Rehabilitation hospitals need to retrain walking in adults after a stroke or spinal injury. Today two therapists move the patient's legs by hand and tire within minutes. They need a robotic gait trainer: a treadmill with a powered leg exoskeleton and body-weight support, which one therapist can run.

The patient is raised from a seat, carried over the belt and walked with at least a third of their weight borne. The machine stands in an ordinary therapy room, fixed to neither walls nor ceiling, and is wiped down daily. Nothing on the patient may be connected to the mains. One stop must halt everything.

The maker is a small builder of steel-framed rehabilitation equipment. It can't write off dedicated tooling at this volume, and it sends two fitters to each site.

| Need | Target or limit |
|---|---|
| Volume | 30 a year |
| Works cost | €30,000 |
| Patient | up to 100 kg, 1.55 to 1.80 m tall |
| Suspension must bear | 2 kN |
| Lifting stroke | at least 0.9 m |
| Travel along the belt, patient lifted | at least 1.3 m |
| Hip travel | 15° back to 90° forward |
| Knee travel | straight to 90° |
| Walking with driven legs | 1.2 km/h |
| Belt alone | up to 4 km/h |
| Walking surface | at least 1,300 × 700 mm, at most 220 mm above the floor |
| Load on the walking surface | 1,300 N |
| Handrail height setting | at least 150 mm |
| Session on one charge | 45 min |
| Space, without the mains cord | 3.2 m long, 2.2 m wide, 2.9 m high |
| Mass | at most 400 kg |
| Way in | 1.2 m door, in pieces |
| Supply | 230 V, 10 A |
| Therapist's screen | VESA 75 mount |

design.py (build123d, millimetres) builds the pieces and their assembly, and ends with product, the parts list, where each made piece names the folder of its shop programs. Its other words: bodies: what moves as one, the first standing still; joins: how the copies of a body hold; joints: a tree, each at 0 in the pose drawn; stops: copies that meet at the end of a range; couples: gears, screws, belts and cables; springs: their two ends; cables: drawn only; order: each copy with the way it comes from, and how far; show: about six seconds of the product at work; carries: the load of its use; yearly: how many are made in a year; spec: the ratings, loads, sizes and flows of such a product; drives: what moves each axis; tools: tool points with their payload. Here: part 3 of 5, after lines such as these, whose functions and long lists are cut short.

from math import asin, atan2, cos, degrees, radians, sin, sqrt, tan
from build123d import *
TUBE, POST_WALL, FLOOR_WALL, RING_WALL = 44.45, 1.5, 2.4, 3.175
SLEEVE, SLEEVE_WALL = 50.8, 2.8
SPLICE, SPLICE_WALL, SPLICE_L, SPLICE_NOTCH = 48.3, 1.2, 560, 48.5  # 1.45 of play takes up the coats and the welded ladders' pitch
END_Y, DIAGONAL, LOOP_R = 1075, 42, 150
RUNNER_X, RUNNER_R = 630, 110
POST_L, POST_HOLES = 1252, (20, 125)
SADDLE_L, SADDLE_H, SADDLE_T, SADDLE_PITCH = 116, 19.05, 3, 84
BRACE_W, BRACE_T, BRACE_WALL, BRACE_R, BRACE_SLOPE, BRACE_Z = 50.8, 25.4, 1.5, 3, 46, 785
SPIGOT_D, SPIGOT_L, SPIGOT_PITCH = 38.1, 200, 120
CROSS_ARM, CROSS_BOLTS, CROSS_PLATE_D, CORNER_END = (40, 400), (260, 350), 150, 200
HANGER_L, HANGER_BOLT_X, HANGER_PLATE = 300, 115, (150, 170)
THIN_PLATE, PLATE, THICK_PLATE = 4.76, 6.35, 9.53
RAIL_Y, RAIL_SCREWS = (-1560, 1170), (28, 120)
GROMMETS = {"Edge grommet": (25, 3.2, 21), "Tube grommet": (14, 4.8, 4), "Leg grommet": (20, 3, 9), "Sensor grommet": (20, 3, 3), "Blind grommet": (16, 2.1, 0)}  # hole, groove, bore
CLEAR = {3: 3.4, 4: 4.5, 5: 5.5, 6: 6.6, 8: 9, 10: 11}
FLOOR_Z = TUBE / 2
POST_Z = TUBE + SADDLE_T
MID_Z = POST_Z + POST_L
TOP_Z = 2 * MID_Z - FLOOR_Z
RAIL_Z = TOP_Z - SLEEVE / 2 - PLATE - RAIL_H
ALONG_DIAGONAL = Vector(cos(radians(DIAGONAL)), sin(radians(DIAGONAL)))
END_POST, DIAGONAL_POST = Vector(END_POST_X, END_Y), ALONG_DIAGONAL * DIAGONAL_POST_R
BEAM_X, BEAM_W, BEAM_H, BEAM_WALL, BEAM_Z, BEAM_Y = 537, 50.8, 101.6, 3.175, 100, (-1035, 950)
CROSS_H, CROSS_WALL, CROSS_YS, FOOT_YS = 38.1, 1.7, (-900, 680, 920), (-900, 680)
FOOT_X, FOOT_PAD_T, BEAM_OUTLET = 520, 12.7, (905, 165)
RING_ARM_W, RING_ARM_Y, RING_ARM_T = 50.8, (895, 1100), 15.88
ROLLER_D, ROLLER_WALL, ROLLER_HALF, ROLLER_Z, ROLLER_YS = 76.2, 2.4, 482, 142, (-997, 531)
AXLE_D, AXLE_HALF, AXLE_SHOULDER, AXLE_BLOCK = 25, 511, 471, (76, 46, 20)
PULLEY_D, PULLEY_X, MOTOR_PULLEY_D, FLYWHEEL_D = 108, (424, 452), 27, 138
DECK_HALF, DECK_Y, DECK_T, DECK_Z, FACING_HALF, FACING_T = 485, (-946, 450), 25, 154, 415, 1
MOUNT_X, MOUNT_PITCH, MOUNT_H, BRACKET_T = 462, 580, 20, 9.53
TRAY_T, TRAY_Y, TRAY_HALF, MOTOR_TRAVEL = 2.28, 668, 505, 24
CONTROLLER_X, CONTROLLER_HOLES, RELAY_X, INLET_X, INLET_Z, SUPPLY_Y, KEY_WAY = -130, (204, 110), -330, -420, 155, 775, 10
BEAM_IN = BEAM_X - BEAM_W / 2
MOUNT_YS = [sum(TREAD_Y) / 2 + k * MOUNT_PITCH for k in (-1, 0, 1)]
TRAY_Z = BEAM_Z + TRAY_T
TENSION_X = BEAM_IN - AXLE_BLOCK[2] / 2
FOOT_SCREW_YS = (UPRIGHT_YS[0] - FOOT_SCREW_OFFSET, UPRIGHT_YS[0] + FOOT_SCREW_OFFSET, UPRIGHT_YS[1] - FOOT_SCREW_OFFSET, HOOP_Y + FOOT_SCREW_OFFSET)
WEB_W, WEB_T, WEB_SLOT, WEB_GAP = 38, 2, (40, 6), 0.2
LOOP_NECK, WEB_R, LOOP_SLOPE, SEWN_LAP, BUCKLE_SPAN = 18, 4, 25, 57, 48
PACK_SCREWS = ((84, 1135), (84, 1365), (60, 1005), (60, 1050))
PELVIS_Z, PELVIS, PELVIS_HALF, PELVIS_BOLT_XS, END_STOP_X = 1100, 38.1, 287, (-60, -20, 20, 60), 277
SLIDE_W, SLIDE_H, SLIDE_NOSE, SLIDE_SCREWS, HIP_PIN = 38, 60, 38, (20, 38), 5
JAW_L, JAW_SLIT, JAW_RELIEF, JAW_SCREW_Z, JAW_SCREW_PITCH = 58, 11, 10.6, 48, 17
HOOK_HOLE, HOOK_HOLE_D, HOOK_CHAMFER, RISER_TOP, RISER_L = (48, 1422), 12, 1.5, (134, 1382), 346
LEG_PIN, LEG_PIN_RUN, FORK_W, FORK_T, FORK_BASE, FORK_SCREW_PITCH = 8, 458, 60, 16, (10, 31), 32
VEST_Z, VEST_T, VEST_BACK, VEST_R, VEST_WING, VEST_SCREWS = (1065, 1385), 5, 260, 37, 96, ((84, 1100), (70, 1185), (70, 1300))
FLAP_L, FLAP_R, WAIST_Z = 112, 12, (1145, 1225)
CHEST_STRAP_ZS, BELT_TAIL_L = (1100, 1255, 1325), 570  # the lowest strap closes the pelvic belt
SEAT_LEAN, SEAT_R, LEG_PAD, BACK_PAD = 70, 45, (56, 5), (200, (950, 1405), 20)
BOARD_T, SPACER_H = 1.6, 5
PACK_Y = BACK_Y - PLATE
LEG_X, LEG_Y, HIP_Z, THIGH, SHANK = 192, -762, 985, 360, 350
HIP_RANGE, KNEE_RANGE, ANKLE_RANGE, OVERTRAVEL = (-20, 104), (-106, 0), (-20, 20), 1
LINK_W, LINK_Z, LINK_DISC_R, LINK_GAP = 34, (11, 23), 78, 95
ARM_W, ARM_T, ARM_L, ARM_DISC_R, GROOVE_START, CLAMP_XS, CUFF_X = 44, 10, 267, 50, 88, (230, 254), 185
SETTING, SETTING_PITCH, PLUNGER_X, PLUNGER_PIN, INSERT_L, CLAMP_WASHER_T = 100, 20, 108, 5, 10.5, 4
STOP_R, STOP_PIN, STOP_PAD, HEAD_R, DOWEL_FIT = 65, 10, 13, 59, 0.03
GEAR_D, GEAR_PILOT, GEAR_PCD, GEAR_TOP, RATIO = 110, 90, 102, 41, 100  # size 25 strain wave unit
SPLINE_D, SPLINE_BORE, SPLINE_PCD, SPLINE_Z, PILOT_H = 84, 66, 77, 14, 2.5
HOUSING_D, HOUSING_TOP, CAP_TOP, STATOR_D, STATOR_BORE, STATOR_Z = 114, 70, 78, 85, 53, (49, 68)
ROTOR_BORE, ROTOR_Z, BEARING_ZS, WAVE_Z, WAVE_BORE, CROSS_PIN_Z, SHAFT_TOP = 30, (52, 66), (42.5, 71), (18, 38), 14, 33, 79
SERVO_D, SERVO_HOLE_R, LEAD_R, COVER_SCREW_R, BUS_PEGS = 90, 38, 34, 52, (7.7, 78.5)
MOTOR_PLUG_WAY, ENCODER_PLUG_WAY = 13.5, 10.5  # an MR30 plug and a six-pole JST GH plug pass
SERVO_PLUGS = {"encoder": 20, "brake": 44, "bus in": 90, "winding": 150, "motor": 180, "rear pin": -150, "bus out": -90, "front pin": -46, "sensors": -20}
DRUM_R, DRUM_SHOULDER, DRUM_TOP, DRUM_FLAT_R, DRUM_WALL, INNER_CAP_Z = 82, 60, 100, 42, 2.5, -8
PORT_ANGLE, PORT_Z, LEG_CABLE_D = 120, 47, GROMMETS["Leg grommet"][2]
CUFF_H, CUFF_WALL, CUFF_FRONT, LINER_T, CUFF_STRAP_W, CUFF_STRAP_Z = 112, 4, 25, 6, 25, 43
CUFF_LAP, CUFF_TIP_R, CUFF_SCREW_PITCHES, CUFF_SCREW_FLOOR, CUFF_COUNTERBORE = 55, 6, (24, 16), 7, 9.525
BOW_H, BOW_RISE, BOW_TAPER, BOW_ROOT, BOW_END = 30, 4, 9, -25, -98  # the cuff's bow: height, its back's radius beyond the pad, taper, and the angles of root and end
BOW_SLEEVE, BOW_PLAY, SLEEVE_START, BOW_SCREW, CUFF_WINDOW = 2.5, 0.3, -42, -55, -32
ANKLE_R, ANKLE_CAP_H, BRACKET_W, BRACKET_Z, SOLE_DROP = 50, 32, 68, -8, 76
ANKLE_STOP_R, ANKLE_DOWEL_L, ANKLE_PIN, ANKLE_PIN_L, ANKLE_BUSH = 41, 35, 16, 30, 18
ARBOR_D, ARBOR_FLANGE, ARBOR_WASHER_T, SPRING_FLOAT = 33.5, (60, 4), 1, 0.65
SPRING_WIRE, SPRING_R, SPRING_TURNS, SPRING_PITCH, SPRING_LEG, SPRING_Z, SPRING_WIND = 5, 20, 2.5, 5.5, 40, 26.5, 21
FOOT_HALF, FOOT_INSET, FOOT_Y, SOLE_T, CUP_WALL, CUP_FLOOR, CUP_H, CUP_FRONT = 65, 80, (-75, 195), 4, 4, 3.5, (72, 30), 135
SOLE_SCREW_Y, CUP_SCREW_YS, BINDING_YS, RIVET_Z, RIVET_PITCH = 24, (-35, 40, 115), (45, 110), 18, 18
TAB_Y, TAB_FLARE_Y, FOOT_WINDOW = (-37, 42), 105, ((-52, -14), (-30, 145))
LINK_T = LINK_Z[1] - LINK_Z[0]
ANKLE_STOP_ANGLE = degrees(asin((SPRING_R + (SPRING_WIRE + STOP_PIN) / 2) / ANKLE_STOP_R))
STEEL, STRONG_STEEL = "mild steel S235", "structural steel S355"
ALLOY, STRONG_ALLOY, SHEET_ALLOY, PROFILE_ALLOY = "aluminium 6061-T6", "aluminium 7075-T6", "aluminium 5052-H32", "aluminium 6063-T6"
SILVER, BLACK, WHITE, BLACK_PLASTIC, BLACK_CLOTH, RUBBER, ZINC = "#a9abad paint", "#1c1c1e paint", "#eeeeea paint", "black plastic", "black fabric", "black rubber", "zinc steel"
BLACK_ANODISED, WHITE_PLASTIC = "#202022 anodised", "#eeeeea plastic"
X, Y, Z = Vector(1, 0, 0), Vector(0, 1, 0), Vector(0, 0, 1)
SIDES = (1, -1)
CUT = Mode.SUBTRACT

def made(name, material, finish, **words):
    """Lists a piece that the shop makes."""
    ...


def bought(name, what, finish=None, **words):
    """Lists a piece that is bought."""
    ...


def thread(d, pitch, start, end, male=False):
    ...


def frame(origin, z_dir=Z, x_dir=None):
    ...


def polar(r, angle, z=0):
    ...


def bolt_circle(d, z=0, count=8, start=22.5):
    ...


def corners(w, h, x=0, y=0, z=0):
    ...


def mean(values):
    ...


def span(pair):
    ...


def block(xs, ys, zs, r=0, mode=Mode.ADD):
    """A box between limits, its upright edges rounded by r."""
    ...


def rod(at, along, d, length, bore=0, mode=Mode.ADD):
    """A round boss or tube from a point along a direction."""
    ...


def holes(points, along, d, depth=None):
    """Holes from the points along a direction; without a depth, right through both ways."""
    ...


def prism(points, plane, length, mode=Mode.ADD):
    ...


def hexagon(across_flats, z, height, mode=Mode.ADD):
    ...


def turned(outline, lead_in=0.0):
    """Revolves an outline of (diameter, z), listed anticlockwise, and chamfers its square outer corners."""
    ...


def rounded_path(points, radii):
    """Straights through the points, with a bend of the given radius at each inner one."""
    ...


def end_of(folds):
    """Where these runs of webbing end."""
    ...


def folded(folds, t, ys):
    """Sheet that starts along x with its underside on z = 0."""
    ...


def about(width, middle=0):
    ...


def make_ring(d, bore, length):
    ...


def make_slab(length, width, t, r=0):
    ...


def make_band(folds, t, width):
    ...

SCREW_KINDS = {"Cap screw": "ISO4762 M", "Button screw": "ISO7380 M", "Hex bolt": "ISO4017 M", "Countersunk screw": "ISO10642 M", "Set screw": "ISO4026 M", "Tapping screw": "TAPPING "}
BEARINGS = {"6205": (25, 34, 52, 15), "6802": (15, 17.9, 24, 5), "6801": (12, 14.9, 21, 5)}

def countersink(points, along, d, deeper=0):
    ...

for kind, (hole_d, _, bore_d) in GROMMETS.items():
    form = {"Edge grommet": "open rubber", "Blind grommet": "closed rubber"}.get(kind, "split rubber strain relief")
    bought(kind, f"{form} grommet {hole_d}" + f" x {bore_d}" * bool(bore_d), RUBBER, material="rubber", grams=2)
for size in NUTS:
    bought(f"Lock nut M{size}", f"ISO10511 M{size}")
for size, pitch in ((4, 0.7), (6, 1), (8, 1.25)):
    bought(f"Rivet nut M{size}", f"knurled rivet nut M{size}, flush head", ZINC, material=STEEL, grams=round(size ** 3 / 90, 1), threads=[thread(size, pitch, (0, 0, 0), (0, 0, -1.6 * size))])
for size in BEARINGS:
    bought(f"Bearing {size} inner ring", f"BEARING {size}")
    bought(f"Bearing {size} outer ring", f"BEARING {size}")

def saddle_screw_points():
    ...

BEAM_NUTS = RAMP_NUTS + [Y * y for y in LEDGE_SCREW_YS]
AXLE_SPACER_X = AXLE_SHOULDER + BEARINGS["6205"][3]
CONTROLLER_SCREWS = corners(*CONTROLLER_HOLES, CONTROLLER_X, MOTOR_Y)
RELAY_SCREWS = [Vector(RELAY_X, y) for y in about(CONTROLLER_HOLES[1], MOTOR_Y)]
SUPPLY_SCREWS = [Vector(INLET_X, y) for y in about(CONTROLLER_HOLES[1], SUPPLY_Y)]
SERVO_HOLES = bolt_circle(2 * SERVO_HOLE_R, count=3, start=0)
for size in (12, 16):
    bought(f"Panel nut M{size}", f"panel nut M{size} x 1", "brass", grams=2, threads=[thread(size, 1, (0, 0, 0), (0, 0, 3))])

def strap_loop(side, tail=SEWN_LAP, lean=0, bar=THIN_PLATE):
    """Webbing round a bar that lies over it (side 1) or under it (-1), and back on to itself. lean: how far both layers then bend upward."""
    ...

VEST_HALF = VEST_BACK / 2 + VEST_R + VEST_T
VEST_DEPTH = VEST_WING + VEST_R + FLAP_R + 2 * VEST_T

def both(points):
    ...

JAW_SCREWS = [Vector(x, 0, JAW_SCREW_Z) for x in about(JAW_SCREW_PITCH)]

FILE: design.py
@made("Hip slide", ALLOY, BLACK_ANODISED)
def make_hip_slide():
    """A slit collar that slides along the pelvis beam until two screws draw it shut; x counts rearward from the beam's front."""
    with BuildPart() as slide:
        with BuildSketch():
            with Locations(X * mean((-SLIDE_NOSE, JAW_L))):
                RectangleRounded(SLIDE_NOSE + JAW_L, SLIDE_H, 2)
            with Locations(X * (PELVIS / 2)):
                Rectangle(PELVIS + 0.2, PELVIS + 0.2, mode=CUT)
                Rectangle(JAW_L, JAW_SLIT, align=(Align.MIN, Align.CENTER), mode=CUT)
                with GridLocations(PELVIS - 7, PELVIS - 7, 2, 2):
                    Circle(JAW_RELIEF / 2, mode=CUT)
        extrude(amount=SLIDE_W / 2, both=True)
        holes(corners(*SLIDE_SCREWS, -SLIDE_NOSE / 2), Z, CLEAR[6])
        holes([(-SLIDE_NOSE / 2, y, 0) for y in about(SLIDE_SCREWS[1])], Z, HIP_PIN)
        holes([X * (-SLIDE_NOSE / 2)], Z, 24)
        for way, d in ((Y, 8.5), (-Y, 12)):
            holes([(p.Z, 0, p.X) for p in JAW_SCREWS], way, d, SLIDE_H)
    return slide.part


@bought("Thread insert", "steel thread insert M8 in M12 x 10.5, with thread lock outside", "steel", material=STEEL, grams=5, threads=[thread(8, 1.25, (0, 0, 0), Z * INSERT_L), thread(12, 1.75, (0, 0, 0), Z * INSERT_L, True)])
def make_thread_insert():
    """For the screws that are slackened at each fitting."""
    return make_ring(12, 8, INSERT_L)


@bought("Clamp washer", "heavy washer DIN 7349 M8", "blackened steel", material=STEEL, grams=9)
def make_clamp_washer():
    return make_ring(21, 8.4, CLAMP_WASHER_T)


@bought("Hip pin", "slotted spring pin ISO 8752 5 x 30", "blackened steel", material="spring steel", grams=3)
def make_hip_pin():
    with BuildPart() as pin:
        turned([(HIP_PIN - 2, 0), (HIP_PIN + 0.08, 0), (HIP_PIN + 0.08, 30), (HIP_PIN - 2, 30)], 0.4)
    return pin.part


VEST_FOLDS = [FLAP_L, (90, FLAP_R), VEST_WING, (90, VEST_R)]
VEST_FOLDS = VEST_FOLDS + [VEST_BACK] + VEST_FOLDS[::-1]
FLAP_END = VEST_HALF - VEST_T - FLAP_R
FLAP_TIP = FLAP_END - FLAP_L
TONGUE_LIFT, BUCKLE_L, CHEST_BUCKLE_X, CHEST_SEAM = 8.5, 30, 40, 60
CHEST_R, LAYER = FLAP_R + VEST_T, WEB_T + WEB_GAP
CHEST_DEPTH = VEST_DEPTH + WEB_T + LAYER
CHEST_STRAP_FOLDS = [CHEST_SEAM, (-90, CHEST_R), FLAP_END - CHEST_BUCKLE_X - BUCKLE_SPAN / 2, *strap_loop(1)]
TONGUE_RUN = FLAP_END + CHEST_BUCKLE_X - BUCKLE_SPAN / 2


def doubled_back(run):
    """A loop through a buckle's adjuster at the end of a run."""
    return strap_loop(1, run + end_of(strap_loop(1, 0)).position.X)


CHEST_TONGUE_FOLDS = [CHEST_SEAM, (-90, CHEST_R), TONGUE_RUN, *doubled_back(TONGUE_RUN), (90, CHEST_R + LAYER), VEST_WING]
RISER_FOLDS = strap_loop(1)[::-1] + [RISER_L] + strap_loop(1)
SEAT_L = (VEST_DEPTH + PLATE + FORK_T / 2 - SEAT_R - (SEAT_R + WEB_T + LEG_PIN / 2) * cos(radians(SEAT_LEAN))) / sin(radians(SEAT_LEAN))
SEAT = [SEAT_L, (SEAT_LEAN - 180, SEAT_R)]
GROIN_L = SEAT_L * cos(radians(SEAT_LEAN)) - (SEAT_R + WEB_T + LEG_PIN / 2) * sin(radians(SEAT_LEAN)) + LEG_PIN_RUN - RISER_L - BUCKLE_SPAN
LEG_LOOP = strap_loop(1, bar=LEG_PIN)[::-1] + SEAT + [GROIN_L]
LEG_STRAP_FOLDS = LEG_LOOP + doubled_back(GROIN_L) + [(170 - SEAT_LEAN, SEAT_R + LAYER), 90]
LEG_PAD_FOLDS = [75, (SEAT_LEAN - 180, SEAT_R - LEG_PAD[1]), GROIN_L + BUCKLE_SPAN + 10]


@made("Vest", "fabric", BLACK_CLOTH)
def make_vest():
    """Quilted, and cut away at the waist between its chest flaps and its pelvic belt; it starts at one flap's tip, with y up."""
    low, high = WAIST_Z
    on_back = lambda points: [(p.X - FLAP_TIP, p.Y, VEST_DEPTH) for p in points]
    with BuildPart() as vest:
        folded(VEST_FOLDS, VEST_T, VEST_Z)
        prism([(low, 0), (high, 0), (high, CHEST_R + 16), (low, VEST_WING)], Plane.YZ.offset(-2 * VEST_HALF), 4 * VEST_HALF, CUT)
        holes(on_back(both(VEST_SCREWS)), -Z, 6, VEST_T)
        holes(on_back(both(PACK_SCREWS[:2])), -Z, 11, VEST_T)  # to reach the upper shell's screws
        holes(on_back([Vector(x, PELVIS_Z) for x in PELVIS_BOLT_XS]), -Z, 16, VEST_T)
    return vest.part


@made("Back pad", "foam", "#222222 foam")
def make_back_pad():
    """Closed-cell, to wipe clean; it covers the plate and all its screws but the handles', from the sacrum to the shoulders."""
    width, zs, t = BACK_PAD
    return make_slab(width, span(zs), t, 30)


@bought("Vest washer", "wide washer DIN 9021 M5", ZINC, material=STEEL, grams=2)
def make_vest_washer():
    return make_ring(15, 5.3, 1.2)


@made("Chest strap", "fabric", BLACK_CLOTH)
def make_chest_strap():
    return make_band(CHEST_STRAP_FOLDS, WEB_T, WEB_W)


@made("Chest tongue", "fabric", BLACK_CLOTH)
def make_chest_tongue():
    return make_band(CHEST_TONGUE_FOLDS, WEB_T, WEB_W)


WAIST_STRAP_FOLDS = [22, (42, 20), 100, (-26, 60), 190]


@made("Waist strap", "fabric", BLACK_CLOTH)
def make_waist_strap():
    return make_band(WAIST_STRAP_FOLDS, WEB_T, CUFF_STRAP_W)


@made("Belt tail", "fabric", BLACK_CLOTH)
def make_belt_tail():
    """The therapist draws the pelvic belt down by it, and then tucks it in."""
    return make_slab(BELT_TAIL_L, CUFF_STRAP_W, WEB_T, 2)


@made("Riser", "fabric", BLACK_CLOTH)
def make_riser():
    """Sewn down the vest's front, it leads a leg strap's pull straight up to the shoulder strap."""
    return make_band(RISER_FOLDS, WEB_T, WEB_W)


@made("Leg strap", "fabric", BLACK_CLOTH)
def make_leg_strap():
    """From its sewn loop on the pin at the backplate's foot, under the seat, to the buckle at the riser's foot."""
    return make_band(LEG_STRAP_FOLDS, WEB_T, WEB_W)


@made("Leg pad", "fabric", BLACK_CLOTH)
def make_leg_pad():
    return make_band(LEG_PAD_FOLDS, LEG_PAD[1], LEG_PAD[0])


@bought("Harness buckle", "quick-release harness buckle with adjuster for 38 mm webbing, 11 kN, locked under load", BLACK_ANODISED, grams=55)
def make_harness_buckle():
    """One bar hangs in a sewn loop; over the other, the adjuster's lock pinches the strap's tail."""
    lock = about(12, -BUCKLE_SPAN / 2 - 8)
    with BuildPart() as buckle:
        block(about(BUCKLE_SPAN + 32), about(WEB_W + 12), (0, THIN_PLATE), 6)
        block(about(BUCKLE_SPAN - 20), about(WEB_W), (0, 9), 5)
        for x in about(BUCKLE_SPAN - WEB_SLOT[1]):
            block(about(WEB_SLOT[1], x), about(WEB_SLOT[0]), (0, THIN_PLATE), mode=CUT)
        for x in about(BUCKLE_SPAN):
            rod((x, -WEB_SLOT[0] / 2, THIN_PLATE / 2), Y, THIN_PLATE, WEB_SLOT[0])
        block(lock, about(WEB_W + 6), (THIN_PLATE, 9), 2)
        block(lock, about(WEB_W), (THIN_PLATE, THIN_PLATE + WEB_T), mode=CUT)
    return buckle.part


def web_slot(width, zs):
    """The way for webbing through a buckle, which pinches it."""
    block(about(60), about(width + 1), (zs[0] + 0.15, zs[1] - 0.15), mode=CUT)


@bought("Buckle", "foot binding cam buckle for 38 mm webbing, with rivet plate", "aluminium", grams=25)
def make_buckle():
    with BuildPart() as buckle:
        block(about(BUCKLE_L), about(WEB_W + 7), (0, 11), 3)
        prism([(-14, 11), (10, 11), (22, 15), (21, 17), (-14, 14)], Plane.XZ.offset(-13), 26)
        web_slot(WEB_W, (TONGUE_LIFT - WEB_T, TONGUE_LIFT))
        holes([(0, 0, 0)], Z, 4.2)
        holes([Z * CUP_WALL], Z, 9, 20)
    return buckle.part


@bought("Strap adjuster", "steel harness adjuster for 38 mm webbing, 11 kN", "stainless steel", grams=40)
def make_strap_adjuster():
    """It shortens a hanging strap by up to 85, for long legs."""
    with BuildPart() as adjuster:
        block(about(24), about(WEB_W + 9), (-WEB_T - 3, WEB_T + 3), 3)
        block(about(14), about(WEB_W + 1), about(20), mode=CUT)
        web_slot(WEB_W, (-WEB_T - 0.2, WEB_T))
    return adjuster.part


# ======== Joint drive, the same at both hips and both knees

HEAD_SCREWS = [Vector(-HEAD_R, y) for y in about(20)]
HEAD_CABLE = Vector(-71.5, 0)


def stator_disc(joint_range):
    """The round end of a link that carries a drive: the gear's seat, and the slot that stops the joint."""
    low, high = joint_range[0] - OVERTRAVEL, joint_range[1] + OVERTRAVEL
    with BuildSketch(mode=Mode.PRIVATE) as slot:
        SlotArc(Edge.make_three_point_arc(polar(STOP_R, low), polar(STOP_R, (low + high) / 2), polar(STOP_R, high)), STOP_PAD + 0.6)
    extrude(slot.sketch, LINK_T, both=True, mode=CUT)
    holes([(0, 0, 0)], Z, GEAR_PILOT)
    holes(bolt_circle(GEAR_PCD), Z, 4)
    holes(HEAD_SCREWS, Z, 3)
    holes([HEAD_CABLE], Z, ENCODER_PLUG_WAY)


def setting_slot(length):
    with BuildSketch(mode=Mode.PRIVATE) as slot, Locations((mean(CLAMP_XS) - length - SETTING / 2, 0)):
        SlotCenterToCenter(span(CLAMP_XS) + SETTING, 8.5)
    extrude(slot.sketch, LINK_T, both=True, mode=CUT)


@made("Hip bracket", STRONG_ALLOY, BLACK_ANODISED)
def make_hip_bracket():
    low, top = [HIP_Z - z for z in about(SLIDE_H, PELVIS_Z)]
    rear, w = PACK_Y - LEG_Y + 1, LINK_W / 2
    with BuildPart() as bracket:
        with BuildSketch() as plan:
            Circle(LINK_DISC_R)
            Polygon((0, w), (top + 24, w), (top, w - 24), (top, rear), (low, rear), (low, -85), (low - 9, -60), (low - 9, -w), (0, -w), align=None)
            fillet(plan.vertices(), 7)
            with Locations(((top + low - 9) / 2, -50)), GridLocations(18, 0, 2, 1):
                SlotOverall(56, 8, rotation=90, mode=CUT)
        extrude(amount=LINK_T / 2, both=True)
        stator_disc(HIP_RANGE)
        holes(corners(*SLIDE_SCREWS[::-1], HIP_Z - PELVIS_Z, PACK_Y + SLIDE_NOSE / 2 - LEG_Y), Z, 6)
        holes([(x, PACK_Y + SLIDE_NOSE / 2 - LEG_Y, 0) for x in about(SLIDE_SCREWS[1], HIP_Z - PELVIS_Z)], Z, HIP_PIN)
    return bracket.part


@made("Knee link", STRONG_ALLOY, BLACK_ANODISED)
def make_knee_link():
    with BuildPart() as link:
        with BuildSketch() as plan:
            Circle(LINK_DISC_R)
            Rectangle(THIGH - LINK_GAP, LINK_W, align=(Align.MAX, Align.CENTER))
            fillet(plan.vertices(), 7)
        extrude(amount=LINK_T / 2, both=True)
        stator_disc(KNEE_RANGE)
        setting_slot(THIGH)
        holes([X * (PLUNGER_X - THIGH)], Z, 10)
    return link.part


@bought("Thigh plunger", "sprung index plunger M10, pin 5, with knob and nylon patch", BLACK_PLASTIC, grams=25, threads=[thread(10, 1.5, (0, 0, 0), Z * -11, True)])
def make_thigh_plunger():
    """It carries the knee drive while the thigh's screws are slack."""
    with BuildPart() as pin:
        turned([(0, -17), (PLUNGER_PIN, -17), (PLUNGER_PIN, -11), (10, -11), (10, 0), (11, 0), (11, 14), (25, 18), (25, 26), (19, 29), (0, 29)])
        hexagon(13, 0, 5)
    return pin.part


CAP_SCREWS = [Y * y for y in about(30)]


@made("Output link", STRONG_ALLOY, BLACK_ANODISED)
def make_output_link():
    """The upper half of a thigh or shank: the lower half slides in its groove."""
    top = SPLINE_Z + PILOT_H
    with BuildPart() as link:
        with BuildSketch() as plan:
            Circle(ARM_DISC_R)
            Rectangle(ARM_L, ARM_W, align=(Align.MIN, Align.CENTER))
            fillet(plan.vertices().filter_by(lambda v: 0 < v.X < ARM_DISC_R), 7)
        extrude(amount=ARM_T)
        block((GROOVE_START, ARM_L), about(ARM_W), (ARM_T, top))
        block((GROOVE_START, ARM_L), about(LINK_W + 0.15), (LINK_Z[0], top), mode=CUT)
        rod((0, 0, 0), Z, SPLINE_D, SPLINE_Z)
        rod((0, 0, 0), Z, SPLINE_BORE - 0.04, top)
        holes([Z * 6], Z, 56, top)
        holes(bolt_circle(SPLINE_PCD), Z, CLEAR[4])
        holes(CAP_SCREWS, Z, 4)
        holes([X * STOP_R], Z, STOP_PIN - DOWEL_FIT)
        holes([X * x for x in CLAMP_XS], Z, 12)
        holes([X * (PLUNGER_X + x) for x in range(0, SETTING + 1, SETTING_PITCH)], Z, PLUNGER_PIN + 0.2)
        holes(corners(*CUFF_SCREW_PITCHES[::-1], CUFF_X), Z, 5)
    return link.part


GEAR = "strain wave gear reducer size 25, 100:1, hat type with sealed crossed roller bearing"


@bought("Flexspline", GEAR, "steel", grams=620)
def make_flexspline():
    seat = LINK_Z[1]
    with BuildPart() as hat:
        turned([(64, 17.5), (65.6, 17.5), (65.6, 35.05), (88.1, 35.05), (88.1, seat + 0.95), (SPLINE_D + 1, seat + 0.95), (SPLINE_D + 1, seat - PILOT_H),
                (GEAR_PILOT - 0.02, seat - PILOT_H), (GEAR_PILOT - 0.02, seat), (GEAR_D - 0.02, seat), (GEAR_D - 0.02, GEAR_TOP), (64, GEAR_TOP)], 0.3)
        holes(bolt_circle(GEAR_PCD), Z, CLEAR[4])
    return hat.part


@bought("Circular spline", GEAR, "steel", grams=380, threads=[thread(4, 0.7, p, p + Z * 13) for p in bolt_circle(SPLINE_PCD, SPLINE_Z)])
def make_circular_spline():
    with BuildPart() as ring:
        turned([(SPLINE_BORE, SPLINE_Z), (SPLINE_D, SPLINE_Z), (SPLINE_D, LINK_Z[1] + 1), (88, LINK_Z[1] + 1), (88, 35), (SPLINE_BORE, 35)], 0.3)
        holes(bolt_circle(SPLINE_PCD, SPLINE_Z), Z, 4, 14)
    return ring.part


@bought("Wave generator", GEAR, "steel", grams=200)
def make_wave_generator():
    low, top = WAVE_Z
    with BuildPart() as plug:
        turned([(WAVE_BORE, low), (63.9, low), (63.9, low + 10), (24, low + 10), (24, top), (WAVE_BORE, top)], 0.3)
        holes([Z * CROSS_PIN_Z], X, 3)
    return plug.part


JOINT_MOTOR = "frameless brushless motor 85 mm, 48 V 300 W, 0.95 N m rated, 2.8 N m peak, 2950 rpm"


@bought("Stator", JOINT_MOTOR, "copper", grams=270)
def make_stator():
    with BuildPart() as stator:
        turned([(STATOR_BORE, STATOR_Z[0]), (STATOR_D - 0.04, STATOR_Z[0]), (STATOR_D - 0.04, STATOR_Z[1]), (STATOR_BORE, STATOR_Z[1])], 0.5)
    return stator.part


@bought("Rotor", JOINT_MOTOR, "steel", grams=90)
def make_rotor():
    with BuildPart() as rotor:
        turned([(ROTOR_BORE, ROTOR_Z[0]), (STATOR_BORE - 1, ROTOR_Z[0]), (STATOR_BORE - 1, ROTOR_Z[1]), (ROTOR_BORE, ROTOR_Z[1])], 0.5)
    return rotor.part


@made("Rotor shaft", "stainless steel 303", "stainless steel")
def make_rotor_shaft():
    nose, seat, shoulder = WAVE_BORE - 0.02, ROTOR_BORE - 0.04, BEARING_ZS[0] + 5
    with BuildPart() as shaft:
        turned([(0, WAVE_Z[0]), (nose, WAVE_Z[0]), (nose, WAVE_Z[1]), (15, WAVE_Z[1]), (15, shoulder), (17.6, shoulder), (17.6, ROTOR_Z[0] - 2), (34, ROTOR_Z[0] - 2), (34, ROTOR_Z[0]),
                (seat, ROTOR_Z[0]), (seat, ROTOR_Z[1]), (14.6, ROTOR_Z[1]), (14.6, BEARING_ZS[1]), (12, BEARING_ZS[1]), (12, SHAFT_TOP), (0, SHAFT_TOP)], 0.3)
        holes([Z * SHAFT_TOP], -Z, 6.1, 2.5)
        holes([Z * CROSS_PIN_Z], X, 2.98)
    return shaft.part


@made("Motor housing", ALLOY, "aluminium")
def make_motor_housing():
    seat, web = BEARINGS["6802"][2], BEARING_ZS[0] + 5
    with BuildPart() as housing:
        turned([(21, GEAR_TOP), (GEAR_D, GEAR_TOP), (GEAR_D, GEAR_TOP - PILOT_H), (HOUSING_D, GEAR_TOP - PILOT_H), (HOUSING_D, HOUSING_TOP), (STATOR_D, HOUSING_TOP),
                (STATOR_D, STATOR_Z[0]), (STATOR_D - 5, STATOR_Z[0]), (STATOR_D - 5, web), (seat, web), (seat, BEARING_ZS[0]), (21, BEARING_ZS[0])], 0.4)
        holes(bolt_circle(GEAR_PCD, GEAR_TOP), Z, CLEAR[4])
    return housing.part


COVER_POSTS = bolt_circle(2 * COVER_SCREW_R, count=2, start=135)


@made("Motor end cap", ALLOY, "aluminium")
def make_motor_end_cap():
    seat, face, floor, pilot = BEARINGS["6801"][2], HOUSING_TOP - 1.5, BEARING_ZS[1] + 5.6, STATOR_D - 0.03
    with BuildPart() as cap:
        turned([(seat, face), (pilot, face), (pilot, HOUSING_TOP), (HOUSING_D, HOUSING_TOP), (HOUSING_D, CAP_TOP), (17, CAP_TOP), (17, floor), (seat, floor)], 0.4)
        holes(bolt_circle(GEAR_PCD, CAP_TOP), Z, CLEAR[4])
        holes([p + Z * CAP_TOP for p in COVER_POSTS], Z, 4)
        holes([p + Z * CAP_TOP for p in SERVO_HOLES], Z, 3)
        holes([(-LEAD_R, 0, CAP_TOP)], Z, MOTOR_PLUG_WAY)
    return cap.part


@bought("Bearing spring", "wave spring washer 17 x 20.8, free height 1.5", "steel", material="spring steel")
def make_bearing_spring():
    return make_ring(20.6, 17, 0.6)


@bought("Encoder magnet", "diametrically magnetised encoder magnet 6 x 3, N35H", "steel", grams=0.6)
def make_encoder_magnet():
    return make_ring(6, 0, 3)


bought("Cross pin", "ISO2338 3x24")
bought("Stop pin", "hardened dowel pin ISO 8734 10 m6 x 22", "steel", material="bearing steel 100Cr6", grams=13)


@bought("Stop pad", "urethane buffer sleeve 10 x 13 x 10", "#c87a1e plastic", material="TPU", grams=1)
def make_stop_pad():
    return make_ring(STOP_PAD, STOP_PIN - 0.3, 10)


@bought("Joint encoder scale", "absolute magnetic encoder scale, self-adhesive, 8 x 1.3", "#4a3a30 plastic", grams=8)
def make_joint_encoder_scale():
    with BuildPart() as scale:
        rod(Z, Z, 2 * ARM_DISC_R + 2.6, 8, 2 * ARM_DISC_R + 0.1)
        block((30, 60), about(120), (0, 10), mode=CUT)
    return scale.part


@bought("Joint encoder head", "absolute magnetic encoder read head, 3.3 V, SPI", BLACK_PLASTIC, grams=6)
def make_joint_encoder_head():
    with BuildPart() as head:
        block(about(14, -HEAD_R), about(28), (LINK_Z[0] - 7, LINK_Z[0]), 2)
        holes(HEAD_SCREWS, Z, 3.2)
    return head.part


@made("Servo board", "FR4", "green")
def make_servo_board():
    with BuildPart() as board:
        rod((0, 0, 0), Z, SERVO_D, BOARD_T)
        holes(SERVO_HOLES, Z, 3.2)
        holes(corners(*BUS_PEGS), Z, 3)  # pegs of the Micro-Fit sockets
    return board.part

def dome(wall, mode):
    r, top = DRUM_R - wall, DRUM_TOP - wall
    with BuildSketch(Plane.XZ, mode=Mode.PRIVATE) as half:
        with BuildLine():
            Polyline((DRUM_FLAT_R, top), (0, top), (0, LINK_Z[0]), (r, LINK_Z[0]), (r, DRUM_SHOULDER))
            TangentArc((r, DRUM_SHOULDER), (DRUM_FLAT_R, top), tangent=(0, 1))
        make_face()
    revolve(half.sketch, Axis.Z, mode=mode)


@made("Drive cover", "PA12", BLACK)
def make_drive_cover():
    with BuildPart() as cover:
        rod(Z * LINK_Z[0], Z, 3 * DRUM_R, DRUM_TOP)
        dome(DRUM_WALL, CUT)
        for p in COVER_POSTS:
            rod(p + Z * CAP_TOP, Z, 12, DRUM_TOP - CAP_TOP)
        dome(0, Mode.INTERSECT)
        holes([p + Z * CAP_TOP for p in COVER_POSTS], Z, CLEAR[4], 5)
        holes([p + Z * (CAP_TOP + 3) for p in COVER_POSTS], Z, 8, 30)
        block((-DRUM_R - 1, 0), about(LINK_W + 10), (0, LINK_Z[1] + 0.5), mode=CUT)
        for s in SIDES:
            holes([Z * PORT_Z], polar(1, s * PORT_ANGLE), GROMMETS["Leg grommet"][0], 2 * DRUM_R)  # a bus plug passes
    return cover.part


@made("Inner cap", "PA12", BLACK)
def make_inner_cap():
    with BuildPart() as cap:
        rod(Z * INNER_CAP_Z, Z, 2 * DRUM_R, ARM_T - INNER_CAP_Z)
        holes([Z * (INNER_CAP_Z + DRUM_WALL)], Z, 2 * (DRUM_R - DRUM_WALL), 30)
        rims = cap.edges().filter_by(GeomType.CIRCLE).sort_by(Axis.Z)
        fillet(rims[1], 7 - DRUM_WALL)
        fillet(rims[0], 7)
        block((0, DRUM_R + 1), about(ARM_W + 1), (-0.4, ARM_T), mode=CUT)
        for p in CAP_SCREWS:
            rod(p + Z * INNER_CAP_Z, Z, 16, -INNER_CAP_Z)
        holes(CAP_SCREWS, Z, CLEAR[4])
        countersink([p + Z * INNER_CAP_Z for p in CAP_SCREWS], Z, 4)
    return cap.part


# ======== Cuffs, ankles and feet

CUFF_SCREWS = [Vector(0, p.X, p.Y) for p in corners(*CUFF_SCREW_PITCHES)]


def bow_back(reach, start, more=0):
    """The sector under the bow's outer arc, from that angle on; the arc is off centre, so that the bow thins toward its end."""
    with BuildSketch(mode=Mode.PRIVATE) as sector:
        with Locations(polar(BOW_TAPER, BOW_ROOT)):
            Circle(reach + BOW_RISE - BOW_TAPER + more)
        Polygon((0, 0), *[polar(3 * reach, angle) for angle in (BOW_END, mean((BOW_END, start)), start)], align=None, mode=Mode.INTERSECT)
    return sector.sketch


def make_cuff_bow(r, reach, back):
    """It carries the joint's torque from the link round to the back of the limb; its flat pad, toward +x, is bolted metal to metal."""
    seat = r + CUFF_WALL
    with BuildSketch() as limb:
        Circle(seat)
        with Locations(X * r):
            Rectangle(r, r, align=(Align.MIN, Align.CENTER), mode=CUT)
        fillet(limb.vertices(), 10)
    with BuildPart() as bow:
        with BuildSketch() as plan:
            add(bow_back(reach, CUFF_FRONT))
            with Locations((reach, ARM_W / 2)):
                Rectangle(3 * r, 3 * r, align=Align.MAX, mode=Mode.INTERSECT)
            add(limb.sketch, mode=CUT)
            fillet(plan.vertices().filter_by(lambda v: v.X < 0), 2)
        extrude(amount=BOW_H / 2, both=True)
        holes(CUFF_SCREWS, X, CLEAR[5], reach)
        holes(CUFF_SCREWS, X, CUFF_COUNTERBORE, reach - CUFF_SCREW_FLOOR)
        holes([(0, 0, 0)], polar(1, BOW_SCREW), 4, 2 * r)
    return bow.part


def make_cuff(r, reach, back):
    """A shell behind the limb. It lies in the bow, on to which its sleeve is turned; one screw keeps it from turning off."""
    with BuildPart() as cuff:
        extrude(bow_back(reach, SLEEVE_START, BOW_PLAY + BOW_SLEEVE), BOW_H / 2 + BOW_PLAY + BOW_SLEEVE, both=True)
        extrude(bow_back(reach, SLEEVE_START, BOW_PLAY), BOW_H / 2 + BOW_PLAY, both=True, mode=CUT)
        holes([(0, 0, 0)], Z, 2 * r + CUFF_WALL)
        with BuildSketch(Plane.XZ.rotated((0, 0, -back))):
            with Locations((r + CUFF_WALL / 2, 0)):
                RectangleRounded(CUFF_WALL, CUFF_H, 1.5)
        revolve(axis=Axis.Z, revolution_arc=back + CUFF_FRONT)
        block((0, reach), (CUFF_WINDOW, r), about(BOW_H + 2 * BOW_PLAY), mode=CUT)  # the way of the bow's pad
        holes([(0, 0, 0)], polar(1, BOW_SCREW), CLEAR[4], r + CUFF_WALL)
        countersink([polar(r - BOW_PLAY, BOW_SCREW)], polar(1, BOW_SCREW), 4, BOW_PLAY)
    return cuff.part


def liner_folds(r, reach, back):
    return [1, (8 - back - CUFF_FRONT, r - LINER_T), 1]


def cuff_strap_folds(r, reach, back):
    """Hook-and-loop tape, once round the cuff and lapped over itself in front; on the inner side it runs straight to the shell's edge."""
    outside, edge = r + CUFF_WALL, (back - 180, CUFF_TIP_R)
    inner_side = 2 * (outside - CUFF_TIP_R) * sin(radians(back))
    return [1, (CUFF_LAP - back, outside), edge, inner_side, edge, (-back - CUFF_FRONT, outside), 5.2, (CUFF_FRONT + 4 - back, outside), 1]


for limb in ("Thigh", "Shank"):
    made(f"{limb} cuff", "PA12", BLACK)
    made(f"{limb} bow", STRONG_ALLOY, BLACK_ANODISED)
    made(f"{limb} liner", "foam", "#222222 foam")
    made(f"{limb} strap", "fabric", BLACK_CLOTH)

ANKLE_CAP_SCREWS = [polar(38, angle) for angle in (135, -135)]
ANKLE_STOP, SPRING_ANCHOR = polar(ANKLE_STOP_R, ANKLE_STOP_ANGLE), polar(ANKLE_STOP_R, -ANKLE_STOP_ANGLE)
BRACKET_MID, BUSH_FLANGE = (BRACKET_Z + ARM_T) / 2, 0.95
ARBOR_Z = LINK_Z[1] + BUSH_FLANGE + 0.15


@made("Ankle link", STRONG_ALLOY, BLACK_ANODISED)
def make_ankle_link():
    with BuildPart() as link:
        with BuildSketch() as plan:
            Circle(ANKLE_R)
            Rectangle(SHANK - LINK_GAP, LINK_W, align=(Align.MAX, Align.CENTER))
            fillet(plan.vertices(), 7)
            SlotArc(Edge.make_three_point_arc(*[polar(ANKLE_STOP_R, ANKLE_STOP_ANGLE + a) for a in (ANKLE_RANGE[0] + 0.3, 0, ANKLE_RANGE[1] - 0.3)]), STOP_PIN + 0.6, mode=CUT)
        extrude(amount=LINK_T / 2, both=True)
        holes([(0, 0, 0)], Z, ANKLE_BUSH)
        holes([SPRING_ANCHOR], Z, STOP_PIN - DOWEL_FIT)
        holes(ANKLE_CAP_SCREWS, Z, 4)
        setting_slot(SHANK)
    return link.part


@made("Foot bracket", STRONG_ALLOY, BLACK_ANODISED)
def make_foot_bracket():
    with BuildPart() as bracket:
        with BuildSketch() as plan:
            Circle(ANKLE_R)
            Rectangle(SOLE_DROP, BRACKET_W, align=(Align.MIN, Align.CENTER))
            fillet(plan.vertices().filter_by(lambda v: 0 < v.X < ANKLE_R), 20)
        extrude(amount=ARM_T - BRACKET_MID, both=True)
        holes([(0, 0, 0)], Z, 12)
        holes([ANKLE_STOP], Z, STOP_PIN - DOWEL_FIT)
        holes([(SOLE_DROP, s * SOLE_SCREW_Y, 0) for s in (-1, 0, 1)], -X, 6, 20)
    return bracket.part


@bought("Ankle bush", "flanged bronze bush 16 x 18 x 7, PTFE lined", "bronze", material="phosphor bronze", grams=5)
def make_ankle_bush():
    with BuildPart() as bush:
        turned([(ANKLE_PIN + 0.05, -5.9), (ANKLE_BUSH, -5.9), (ANKLE_BUSH, 0), (24, 0), (24, BUSH_FLANGE), (ANKLE_PIN + 0.05, BUSH_FLANGE)])
    return bush.part


@made("Thrust disc", "acetal (POM)", BLACK_PLASTIC)
def make_thrust_disc():
    with BuildPart() as disc:
        rod(Z * ARM_T, Z, 2 * ANKLE_R, LINK_Z[0] - ARM_T, 24.6)
        holes([X * ANKLE_STOP_R], Z, STOP_PIN + 0.4)
    return disc.part


@made("Spring arbor", "acetal (POM)", BLACK_PLASTIC)
def make_spring_arbor():
    """Its flange shuts the spring's coils in, and keeps them square and both legs on their dowels. It leaves the ankle a little end play under the pin's head."""
    (flange, t), bore, length = ARBOR_FLANGE, ANKLE_PIN + 0.2, ARM_T + ANKLE_PIN_L - ARBOR_Z
    under = SPRING_Z + SPRING_TURNS * SPRING_PITCH + SPRING_WIRE / 2 + SPRING_FLOAT - ARBOR_Z
    with BuildPart() as arbor:
        turned([(bore, 0), (ARBOR_D, 0), (ARBOR_D, under), (flange, under), (flange, under + t), (24.6, under + t), (24.6, length), (bore, length)], 0.4)
    return arbor.part


@made("Arbor washer", "acetal (POM)", BLACK_PLASTIC)
def make_arbor_washer():
    """The spring's first coil slides on it."""
    return make_ring(ARBOR_FLANGE[0], 24.6, ARBOR_WASHER_T)


@bought("Ankle pin", "shoulder screw ISO 7379 16 x 30, M12, thread lock", "blackened steel", grams=95, threads=[thread(12, 1.75, Z * -ANKLE_PIN_L, Z * (-ANKLE_PIN_L - 18), True)])
def make_ankle_pin():
    with BuildPart() as pin:
        turned([(0, -ANKLE_PIN_L - 18), (12, -ANKLE_PIN_L - 18), (12, -ANKLE_PIN_L), (ANKLE_PIN, -ANKLE_PIN_L), (ANKLE_PIN, 0), (24, 0), (24, 11), (0, 11)])
        hexagon(8, 5, 6, CUT)
    return pin.part


bought("Ankle dowel", "hardened dowel pin ISO 8734 10 m6 x 35", "steel", material="bearing steel 100Cr6", grams=21)


def spring_tips(s):
    """The tip of the leg that bears on the foot's stop pin, and of the one on the link's pin."""
    return Vector(SPRING_LEG, s * SPRING_R, SPRING_Z), Vector(SPRING_LEG, -s * SPRING_R, SPRING_Z + SPRING_TURNS * SPRING_PITCH)


def make_ankle_spring(s):
    """It lifts the toes: 0.33 N m a degree, 6.9 N m with the foot level and 13.5 with the toes right down, which wind it tighter."""
    ends = [tip - X * SPRING_LEG for tip in spring_tips(s)]
    with BuildPart() as spring:
        rod(Z * (SPRING_Z - SPRING_WIRE / 2), Z, 2 * SPRING_R + SPRING_WIRE, SPRING_TURNS * SPRING_PITCH + SPRING_WIRE, 2 * SPRING_R - SPRING_WIRE)
        for end in ends:
            rod(end, X, SPRING_WIRE - 0.02, SPRING_LEG)
    return spring.part


made("Right ankle spring", "spring steel", "steel")
made("Left ankle spring", "spring steel", "steel")


@made("Ankle cap", "PA12", BLACK)
def make_ankle_cap():
    with BuildPart() as cap:
        rod((0, 0, 0), Z, 2 * ANKLE_R + 4, ANKLE_CAP_H)
        fillet(cap.edges().sort_by(Axis.Z)[-1], 14)
        offset(amount=-DRUM_WALL, openings=cap.faces().sort_by(Axis.Z)[0])
        for p in ANKLE_CAP_SCREWS:
            rod(p, Z, 12, ANKLE_CAP_H - 2)
        holes(ANKLE_CAP_SCREWS, Z, CLEAR[4])
        holes([p + Z * 3 for p in ANKLE_CAP_SCREWS], Z, 8, ANKLE_CAP_H)
    return cap.part


SOLE_SCREWS = [Vector(FOOT_INSET + BRACKET_MID, s * SOLE_SCREW_Y) for s in (-1, 0, 1)]


def footprint(inset, front, zs, mode=Mode.ADD):
    """The outline of a shoe, cut off square at the front if that is short of the toe."""
    with BuildSketch(Plane.XY.offset(zs[0]), mode=Mode.PRIVATE) as plan:
        with Locations((0, mean(FOOT_Y))):
            SlotOverall(span(FOOT_Y) - 2 * inset, 2 * (FOOT_HALF - inset), rotation=90)
        with Locations((0, front)):
            Rectangle(200, 200, align=(Align.CENTER, Align.MIN), mode=CUT)
    extrude(plan.sketch, span(zs), mode=mode)


def sole(t, hole):
    """The shoe's outline, with a tab under the bracket that flares out toward the ball of the foot."""
    edge = FOOT_INSET + ARM_T + 2
    with BuildSketch(mode=Mode.PRIVATE) as plan:
        with Locations((0, mean(FOOT_Y))):
            SlotOverall(span(FOOT_Y), 2 * FOOT_HALF, rotation=90)
        Polygon((0, TAB_Y[0]), (edge, TAB_Y[0]), (edge, TAB_Y[1]), (FOOT_HALF, TAB_FLARE_Y), align=None)
        fillet(plan.vertices().filter_by(lambda v: v.X > FOOT_HALF + 1), 5)
        fillet(plan.vertices().filter_by(lambda v: v.X < FOOT_HALF + 1 and round(v.Y) in (TAB_Y[0], TAB_FLARE_Y)), 20)
    extrude(plan.sketch, t)
    holes(SOLE_SCREWS, Z, hole)


@made("Footplate", STRONG_ALLOY, BLACK_ANODISED)
def make_footplate():
    """Off the belt, 500 N on the ball of the foot bend it by 1.2 and stress it to 130 MPa."""
    with BuildPart() as plate:
        sole(THICK_PLATE, CLEAR[6])
        block(*FOOT_WINDOW, (0, THICK_PLATE), 12, CUT)
        holes([Y * y for y in CUP_SCREW_YS], Z, 4)
    return plate.part


@made("Sole", "rubber", RUBBER)
def make_sole():
    with BuildPart() as tread:
        sole(SOLE_T, 13)
    return tread.part


@made("Heel cup", "PA12", BLACK)
def make_heel_cup():
    high, low = CUP_H
    with BuildPart() as cup:
        footprint(0, CUP_FRONT - 5, (0, high))
        footprint(CUP_WALL, CUP_FRONT, (CUP_FLOOR, high), CUT)
        prism([(-10, high), (60, low), (CUP_FRONT, low), (CUP_FRONT, high)], Plane.YZ.offset(-FOOT_HALF), 2 * FOOT_HALF, CUT)
        holes([(0, y, RIVET_Z) for middle in BINDING_YS for y in about(RIVET_PITCH, middle)], X, 4.2)
        holes([Y * y for y in CUP_SCREW_YS], Z, CLEAR[4])
        countersink([(0, y, CUP_FLOOR) for y in CUP_SCREW_YS], -Z, 4)
    return cup.part


@bought("Sensor insole", "pressure sensor insole, four zones", "#3a3a3a rubber", material="rubber", grams=40)
def make_sensor_insole():
    with BuildPart() as insole:
        footprint(CUP_WALL + 3, CUP_FRONT - 6, (0, 3))
    return insole.part


BINDINGS, BINDING_Z, BINDING_TAIL = {"Instep": (86, 40), "Toe": (54, 30)}, 6, 25  # height, radius


def binding_folds(name, tongue):
    height, r = BINDINGS[name]
    return [height + TONGUE_LIFT * tongue - r, (-90, r), FOOT_HALF - r + BUCKLE_L / 2 + BINDING_TAIL * tongue]


def make_binding(name, tongue):
    with BuildPart() as strap:
        folded(binding_folds(name, tongue), WEB_T, about(WEB_W))
        holes([(RIVET_Z - BINDING_Z, y, 0) for y in about(RIVET_PITCH)], Z, 4.2)
        if not tongue:
            holes([(BINDINGS[name][0], 0, -FOOT_HALF)], X, 4.2)
    return strap.part


for binding in BINDINGS:
    made(f"{binding} strap", "fabric", BLACK_CLOTH)
    made(f"{binding} tongue", "fabric", BLACK_CLOTH)


@bought("Strap rivet", "RIVET 4x6")
def make_strap_rivet():
    grip = CUP_WALL + WEB_T
    with BuildPart() as rivet:
        turned([(0, -grip - 2.4), (4.4, -grip - 1.7), (7, -grip), (4, -grip), (4, 0), (7, 0), (4.4, 1.7), (0, 2.4)])
    return rivet.part


# ======== Where each copy stands, what joins it, and the order of assembly

PLACES, BODIES, JOINS = {}, {"frame": []}, []
JOINTS, COUPLES, DRIVES, STOPS, SPRINGS, CABLES = [], [], [], [], [], []


class Bench:
    """One run of assembly steps. Places and ways are given in the bench's own frame."""

    def __init__(self, body="frame", at=Location()):
        self.body, self.at, self.steps = body, at, []

    def point(self, p):
        return list((self.at * Pos(Vector(p))).position)

    def way(self, v):
        return list(Vector(self.point(v)) - self.at.position)

    def copy(self, name, place=Location(), body=None):
        PLACES.setdefault(name, []).append(self.at * place)
        BODIES.setdefault(body or self.body, []).append(label := f"{name}-{len(PLACES[name])}")
        return label

    def step(self, labels, way=None, travel=60, **words):
        self.steps.append({"put": labels, **({"from": self.way(way), "travel": travel} if way is not None else {}), **words})

    def put(self, name, place=Location(), way=None, travel=60, body=None, join=(), **words):
        """join: the kind of join, then the copies that it ties this one to."""
        label = self.copy(name, place, body)
        self.step([label], way, travel, **words)
        JOINS.extend([label, other, join[0]] for other in join[1:])
        return label

    def take(self, name, bench, way=None, travel=60, **words):
        self.steps.append({"group": name, "steps": bench.steps})
        self.step(["@" + name], way, travel, **words)

    def screws(self, kind, d, length, points, way, body=None, travel=None, locked=True):
        lock = {"Tapping screw": "", "Button screw": " with nylon patch"}.get(kind, " with thread lock") * locked  # liquid lock would crack the ABS covers
        name = f"{kind} {'' if kind == 'Tapping screw' else 'M'}{d}x{length}{lock}"
        bought(name, f"{SCREW_KINDS[kind]}{d}x{length}", *(["blackened steel"] if kind in ("Cap screw", "Countersunk screw") else []))
        self.step([self.copy(name, frame(p, way), body) for p in points], way, travel or length + 5)

    def bolts(self, length, points, way, grip, kind="Hex bolt", d=8):
        """Bolts with their heads at the points, and lock nuts beyond the grip."""
        self.screws(kind, d, length, points, way, locked=False)
        self.step([self.copy(f"Lock nut M{d}", frame(Vector(p) - way * grip, -way)) for p in points], -way, length - grip + 2)

    def bearing(self, size, place, way, travel, inner, outer):
        rings = [self.copy(f"Bearing {size} inner ring", place, inner), self.copy(f"Bearing {size} outer ring", place, outer)]
        self.step(rings, way, travel)
        return rings

    def board(self, name, place, hole_points, screw=12):
        """A board on spacers, screwed to the face at the place's z = 0."""
        spots = [place * Pos(p) for p in hole_points]
        up = Plane(place).z_dir
        self.step([self.copy("Board spacer", spot) for spot in spots], up, 20)
        self.put(name, place * Pos(0, 0, SPACER_H), up, 30)
        self.screws("Cap screw", 3, screw, [spot.position + up * (SPACER_H + BOARD_T) for spot in spots], up)

    def panel_part(self, name, d, at, way, wall):
        self.put(name, frame(at, way), way, 40)
        self.put(f"Panel nut M{d}", frame(Vector(at) - way * wall, -way), -way, 40)

    def rivet_nuts(self, d, points, way, host):
        nuts = [self.copy(f"Rivet nut M{d}", frame(p, way)) for p in points]
        self.step(nuts, way, 30)
        JOINS.extend([nut, host, "crimp"] for nut in nuts)

    def grommet(self, name, at, way, host):
        self.put(name, frame(at, way), way, 12, join=("snap", host))

    def buckled(self, name, strap_place, tongue_place, place):
        """A strap that comes with its buckle riveted on."""
        bench, out = Bench(self.body, self.at), Plane(place).z_dir
        strap = bench.put(f"{name} strap", strap_place)
        buckle = bench.put("Buckle", place, out)
        bench.put("Strap rivet", place * Pos(0, 0, CUP_WALL), out, 30)
        self.take(strap.lower().replace("-", " "), bench, out, 100)
        return strap, self.put(f"{name} tongue", tongue_place, join=("clamp", buckle), in_place="threaded")

    def route(self, *points, body=None):
        return [[body or self.body, self.point(p)] for p in points]

    def lead(self, d, *points):
        cable(d, self.route(*bent(d, *points)))


def joint(name, kind, on, moves, at, axis, **words):
    JOINTS.append({"name": name, "type": kind, "on": on, "moves": moves, "at": list(at), "axis": list(axis), **words})


def cable(d, through, finish=RUBBER):
    """Each point gets the direction in which the cable passes it."""
    points = [Vector(p) for _, p in through]
    runs = [b - a for a, b in zip(points, points[1:])]
    ways = [(a + b).normalized() for a, b in zip(runs[:1] + runs, runs + runs[-1:])]
    CABLES.append({"d": d, "finish": finish, "through": [[body, p, list(way)] for (body, p), way in zip(through, ways)]})


def bent(d, *points):
    """Points along a cable that runs straight between these corners, and turns each with a radius of three diameters."""
    path = rounded_path(points, [3 * d] * len(points))
    return [path[0] @ 0] + [bend @ (k / 3) for bend in path[1::2] for k in range(4)] + [path[-1] @ 1]


def socket(name, floor=CAP_TOP):
    """The mouth of a servo board's socket, and the end of the plug in it."""
    return [polar(r, SERVO_PLUGS[name], floor + SPACER_H + BOARD_T + 3) for r in (44, 53)]


def lifted(points, z):
    return [Vector(p) + Z * z for p in points]


FLIP = Rot(180, 0, 0)
SIDE_NAMES = {1: "right", -1: "left"}
QUARTERS = [(sx, sy) for sx in (-1, 1) for sy in (-1, 1)]


def tower_posts(sx, sy):
    """For both posts of a tower: where it stands, the way of the tube under it, and the way of its bolts."""
    a, b, diagonal = [Vector(sx * p.X, sy * p.Y) for p in (END_POST, DIAGONAL_POST, ALONG_DIAGONAL)]
    return [(a, X, X * sx), (b, diagonal, Z.cross(b - a).normalized() * (sx * sy))]


def raise_tower(site, sx, sy):
    posts, name = tower_posts(sx, sy), f"{'front' if sy > 0 else 'rear'} {SIDE_NAMES[sx]} tower"
    middle, across = (posts[0][0] + posts[1][0]) / 2, (posts[1][0] - posts[0][0]).normalized()

    def ladder(tube, z, up, brace, brace_z, slope):
        jig = Bench()
        first = jig.put(tube, frame(posts[0][0] + Z * z, up, posts[0][2]))
        along = across * cos(radians(BRACE_SLOPE)) + Z * (slope * sin(radians(BRACE_SLOPE)))
        strut = jig.put(brace, frame(middle + Z * brace_z, across.cross(Z) * slope, along), across, join=("weld", first))
        second = jig.put(tube, frame(posts[1][0] + Z * z, up, posts[1][2]), across, join=("weld", strut))
        if tube == "Post":
            for post, (at, way, _) in zip((first, second), posts):
                jig.put("Post saddle", frame(at + Z * z, -up, way), -up, join=("weld", post))
        return jig

    site.take(f"{name} base", ladder("Post", POST_Z, Z, "Post brace", BRACE_Z, 1), Z)
    site.screws("Hex bolt", 8, 16, [at + way * d + Z * POST_Z for at, way, _ in posts for d in about(SADDLE_PITCH)], Z)
    site.take(f"{name} middle", ladder("Post sleeve", MID_Z, Z, "Sleeve brace", MID_Z + 35, -1), Z, SPLICE_L)
    site.take(f"{name} top", ladder("Post", 2 * MID_Z - POST_Z, -Z, "Post brace", 2 * MID_Z - BRACE_Z, 1), Z, SPLICE_L)
    for at, _, way in posts:
        site.bolts(60, [at + way * (SPLICE / 2) + Z * (MID_Z + z) for z in (-POST_HOLES[0], POST_HOLES[1])], way, SPLICE)


def build_gantry(site):
    def floor_loop(turn):
        bench = Bench(at=Pos(0, 0, FLOOR_Z) * Rot(0, 0, turn))
        bench.rivet_nuts(8, [(s * p.X, p.Y, TUBE / 2) for p in saddle_screw_points() for s in SIDES], Z, bench.put("Floor loop"))
        return bench

    site.take("front floor loop", floor_loop(0))
    for s in SIDES:
        site.put("Runner spigot", Pos(s * RUNNER_X, 0, TUBE - FLOOR_WALL - SPIGOT_D / 2), -Y, SPIGOT_L)
    site.screws("Button screw", 8, 16, [(s * RUNNER_X, SPIGOT_PITCH / 2, TUBE) for s in SIDES], Z)
    site.take("rear floor loop", floor_loop(180), -Y, SPIGOT_L)
    site.screws("Button screw", 8, 16, [(s * RUNNER_X, -SPIGOT_PITCH / 2, TUBE) for s in SIDES], Z)
    for sx, sy in QUARTERS:
        raise_tower(site, sx, sy)

    roof, cross, hangers = Bench(at=Pos(0, 0, TOP_Z)), Bench(at=Pos(0, 0, TOP_Z)), []
    diagonals = [tower_posts(*quarter)[1][1] for quarter in QUARTERS]
    plate = cross.put("Cross plate", Pos(0, 0, -SLEEVE / 2 - THIN_PLATE))
    arms = [cross.put("Cross arm", frame((0, 0, 0), Z, way), Z, join=("weld", plate)) for way in diagonals]
    cross.put("Cross plate", Pos(0, 0, SLEEVE / 2), Z, join=("weld", *arms))
    roof.take("top cross", cross)
    for (sx, sy), way in zip(QUARTERS, diagonals):
        slid_back = {"aside": {label: [-HANGER_L / 2 - 10, 0, 0] for label in hangers[sy > 0]}} if sx > 0 else {}
        corner, down = Bench(at=frame(Z * TOP_Z, Z * (sx * sy), X * sx)), Z * (-sx * sy)
        corner.rivet_nuts(8, [p + down * (TUBE / 2) for p in saddle_screw_points()], down, corner.put("Top corner"))
        roof.take(f"top corner {len(PLACES['Top corner'])}", corner, way, span(CROSS_ARM), **slid_back)
        if sx < 0:
            hanger = Bench(at=Pos(0, sy * END_Y, TOP_Z))
            sleeve = hanger.put("Hanger sleeve")
            hangers.append([sleeve, hanger.put("Hanger plate", Pos(0, 0, -SLEEVE / 2 - PLATE), -Z, join=("weld", sleeve))])
            roof.take(f"hanger {len(hangers)}", hanger, X, HANGER_L)
    heads = [way * r for way in diagonals for r in CROSS_BOLTS] + corners(2 * HANGER_BOLT_X, 2 * END_Y)
    roof.bolts(65, lifted(heads, SLEEVE / 2), Z, SLEEVE)
    roof.put("Rail", Pos(0, 0, RAIL_Z - TOP_Z), -Z, 100)
    roof.screws("Cap screw", 10, 20, [p for s in SIDES for p in corners(*RAIL_SCREWS, 0, s * END_Y, -SLEEVE / 2)], Z)
    site.take("roof", roof, Z, 200)
    site.screws("Hex bolt", 8, 16, [at + way * d + Z * (2 * MID_Z - POST_Z) for q in QUARTERS for at, way, _ in tower_posts(*q) for d in about(SADDLE_PITCH)], -Z)


def weld_treadmill_frame():
    jig, beams = Bench(), []
    members = [jig.copy("Cross member", Pos(0, y, BEAM_Z - CROSS_H / 2)) for y in CROSS_YS]
    jig.step(members)
    for s in SIDES:
        beam = jig.put("Side beam", Pos(s * BEAM_X, 0, BEAM_Z + BEAM_H / 2), Z, join=("weld", *members))
        beams.append(beam)
        for y in FOOT_SCREW_YS:
            jig.put("Beam boss", Pos(s * BEAM_X, y, BEAM_Z), Z, 120, join=("weld", beam))
        for y in MOUNT_YS:
            jig.put("Deck bracket", frame((s * BEAM_IN, y, DECK_Z - MOUNT_H), -Z, Y * -s), X * -s, join=("weld", beam))
        for y, outward in zip(ROLLER_YS, (-1, 1)):
            jig.put("Axle block", frame((s * TENSION_X, y, ROLLER_Z), X * outward, Y * outward), X * -s, join=("weld", beam))
        for y in FOOT_YS:
            jig.put("Foot pad", Pos(s * FOOT_X, y, BEAM_Z - CROSS_H - FOOT_PAD_T), -Z, join=("weld", members[CROSS_YS.index(y)]))
        jig.put("Ring arm", Pos(s * FOOT_X, mean(RING_ARM_Y), BEAM_Z - CROSS_H - RING_ARM_T), -Z, join=("weld", members[-1]))
    tray = jig.put("Motor tray", frame((0, TRAY_Y, BEAM_Z), Z, Y), Z, 150, join=("weld", *members[1:]))
    for s, beam in zip(SIDES, beams):  # once the frame is coated
        jig.rivet_nuts(6, [p + Vector(s * BEAM_X, 0, BEAM_Z + BEAM_H) for p in BEAM_NUTS], Z, beam)
    jig.rivet_nuts(4, lifted(CONTROLLER_SCREWS + RELAY_SCREWS + SUPPLY_SCREWS, TRAY_Z), Z, tray)
    jig.rivet_nuts(4, [(x, BEAM_Y[1], INLET_Z) for x in about(68, INLET_X)], Y, tray)
    jig.grommet("Edge grommet", (BEAM_IN, *BEAM_OUTLET), -X, beams[0])
    return jig


def build_roller(name, y, driven):
    bench = Bench(name, frame((0, y, ROLLER_Z), X, Y))
    tube = bench.put("Roller tube", Pos(0, 0, -ROLLER_HALF))
    hubs = [bench.put("Roller hub", frame(Z * (s * ROLLER_HALF), Z * s), Z * s, join=("press", tube)) for s in SIDES]
    if driven:
        bench.put("Roller pulley", Pos(0, 0, PULLEY_X[0]), Z, 80, join=("press", tube))
    spindle = Bench("frame", bench.at)
    axle = spindle.put("Roller axle")
    journals = [spindle.put("Axle journal", frame(Z * (s * AXLE_SHOULDER), Z * s, X), Z * s, join=("press", axle)) for s in SIDES]
    bench.take(f"{name} axle", spindle, Z, 2 * AXLE_HALF)
    for s, hub, journal in zip(SIDES, hubs, journals):
        inner, outer = bench.bearing("6205", frame(Z * (s * AXLE_SHOULDER), Z * s), Z * s, 120, "frame", name)
        JOINS.extend([[inner, journal, "press"], [outer, hub, "press"]])
        bench.put("Axle spacer", frame(Z * (s * AXLE_SPACER_X), Z * s), Z * s, 120, "frame")
    joint(name, "hinge", "frame", name, (0, y, ROLLER_Z), X)
    return bench
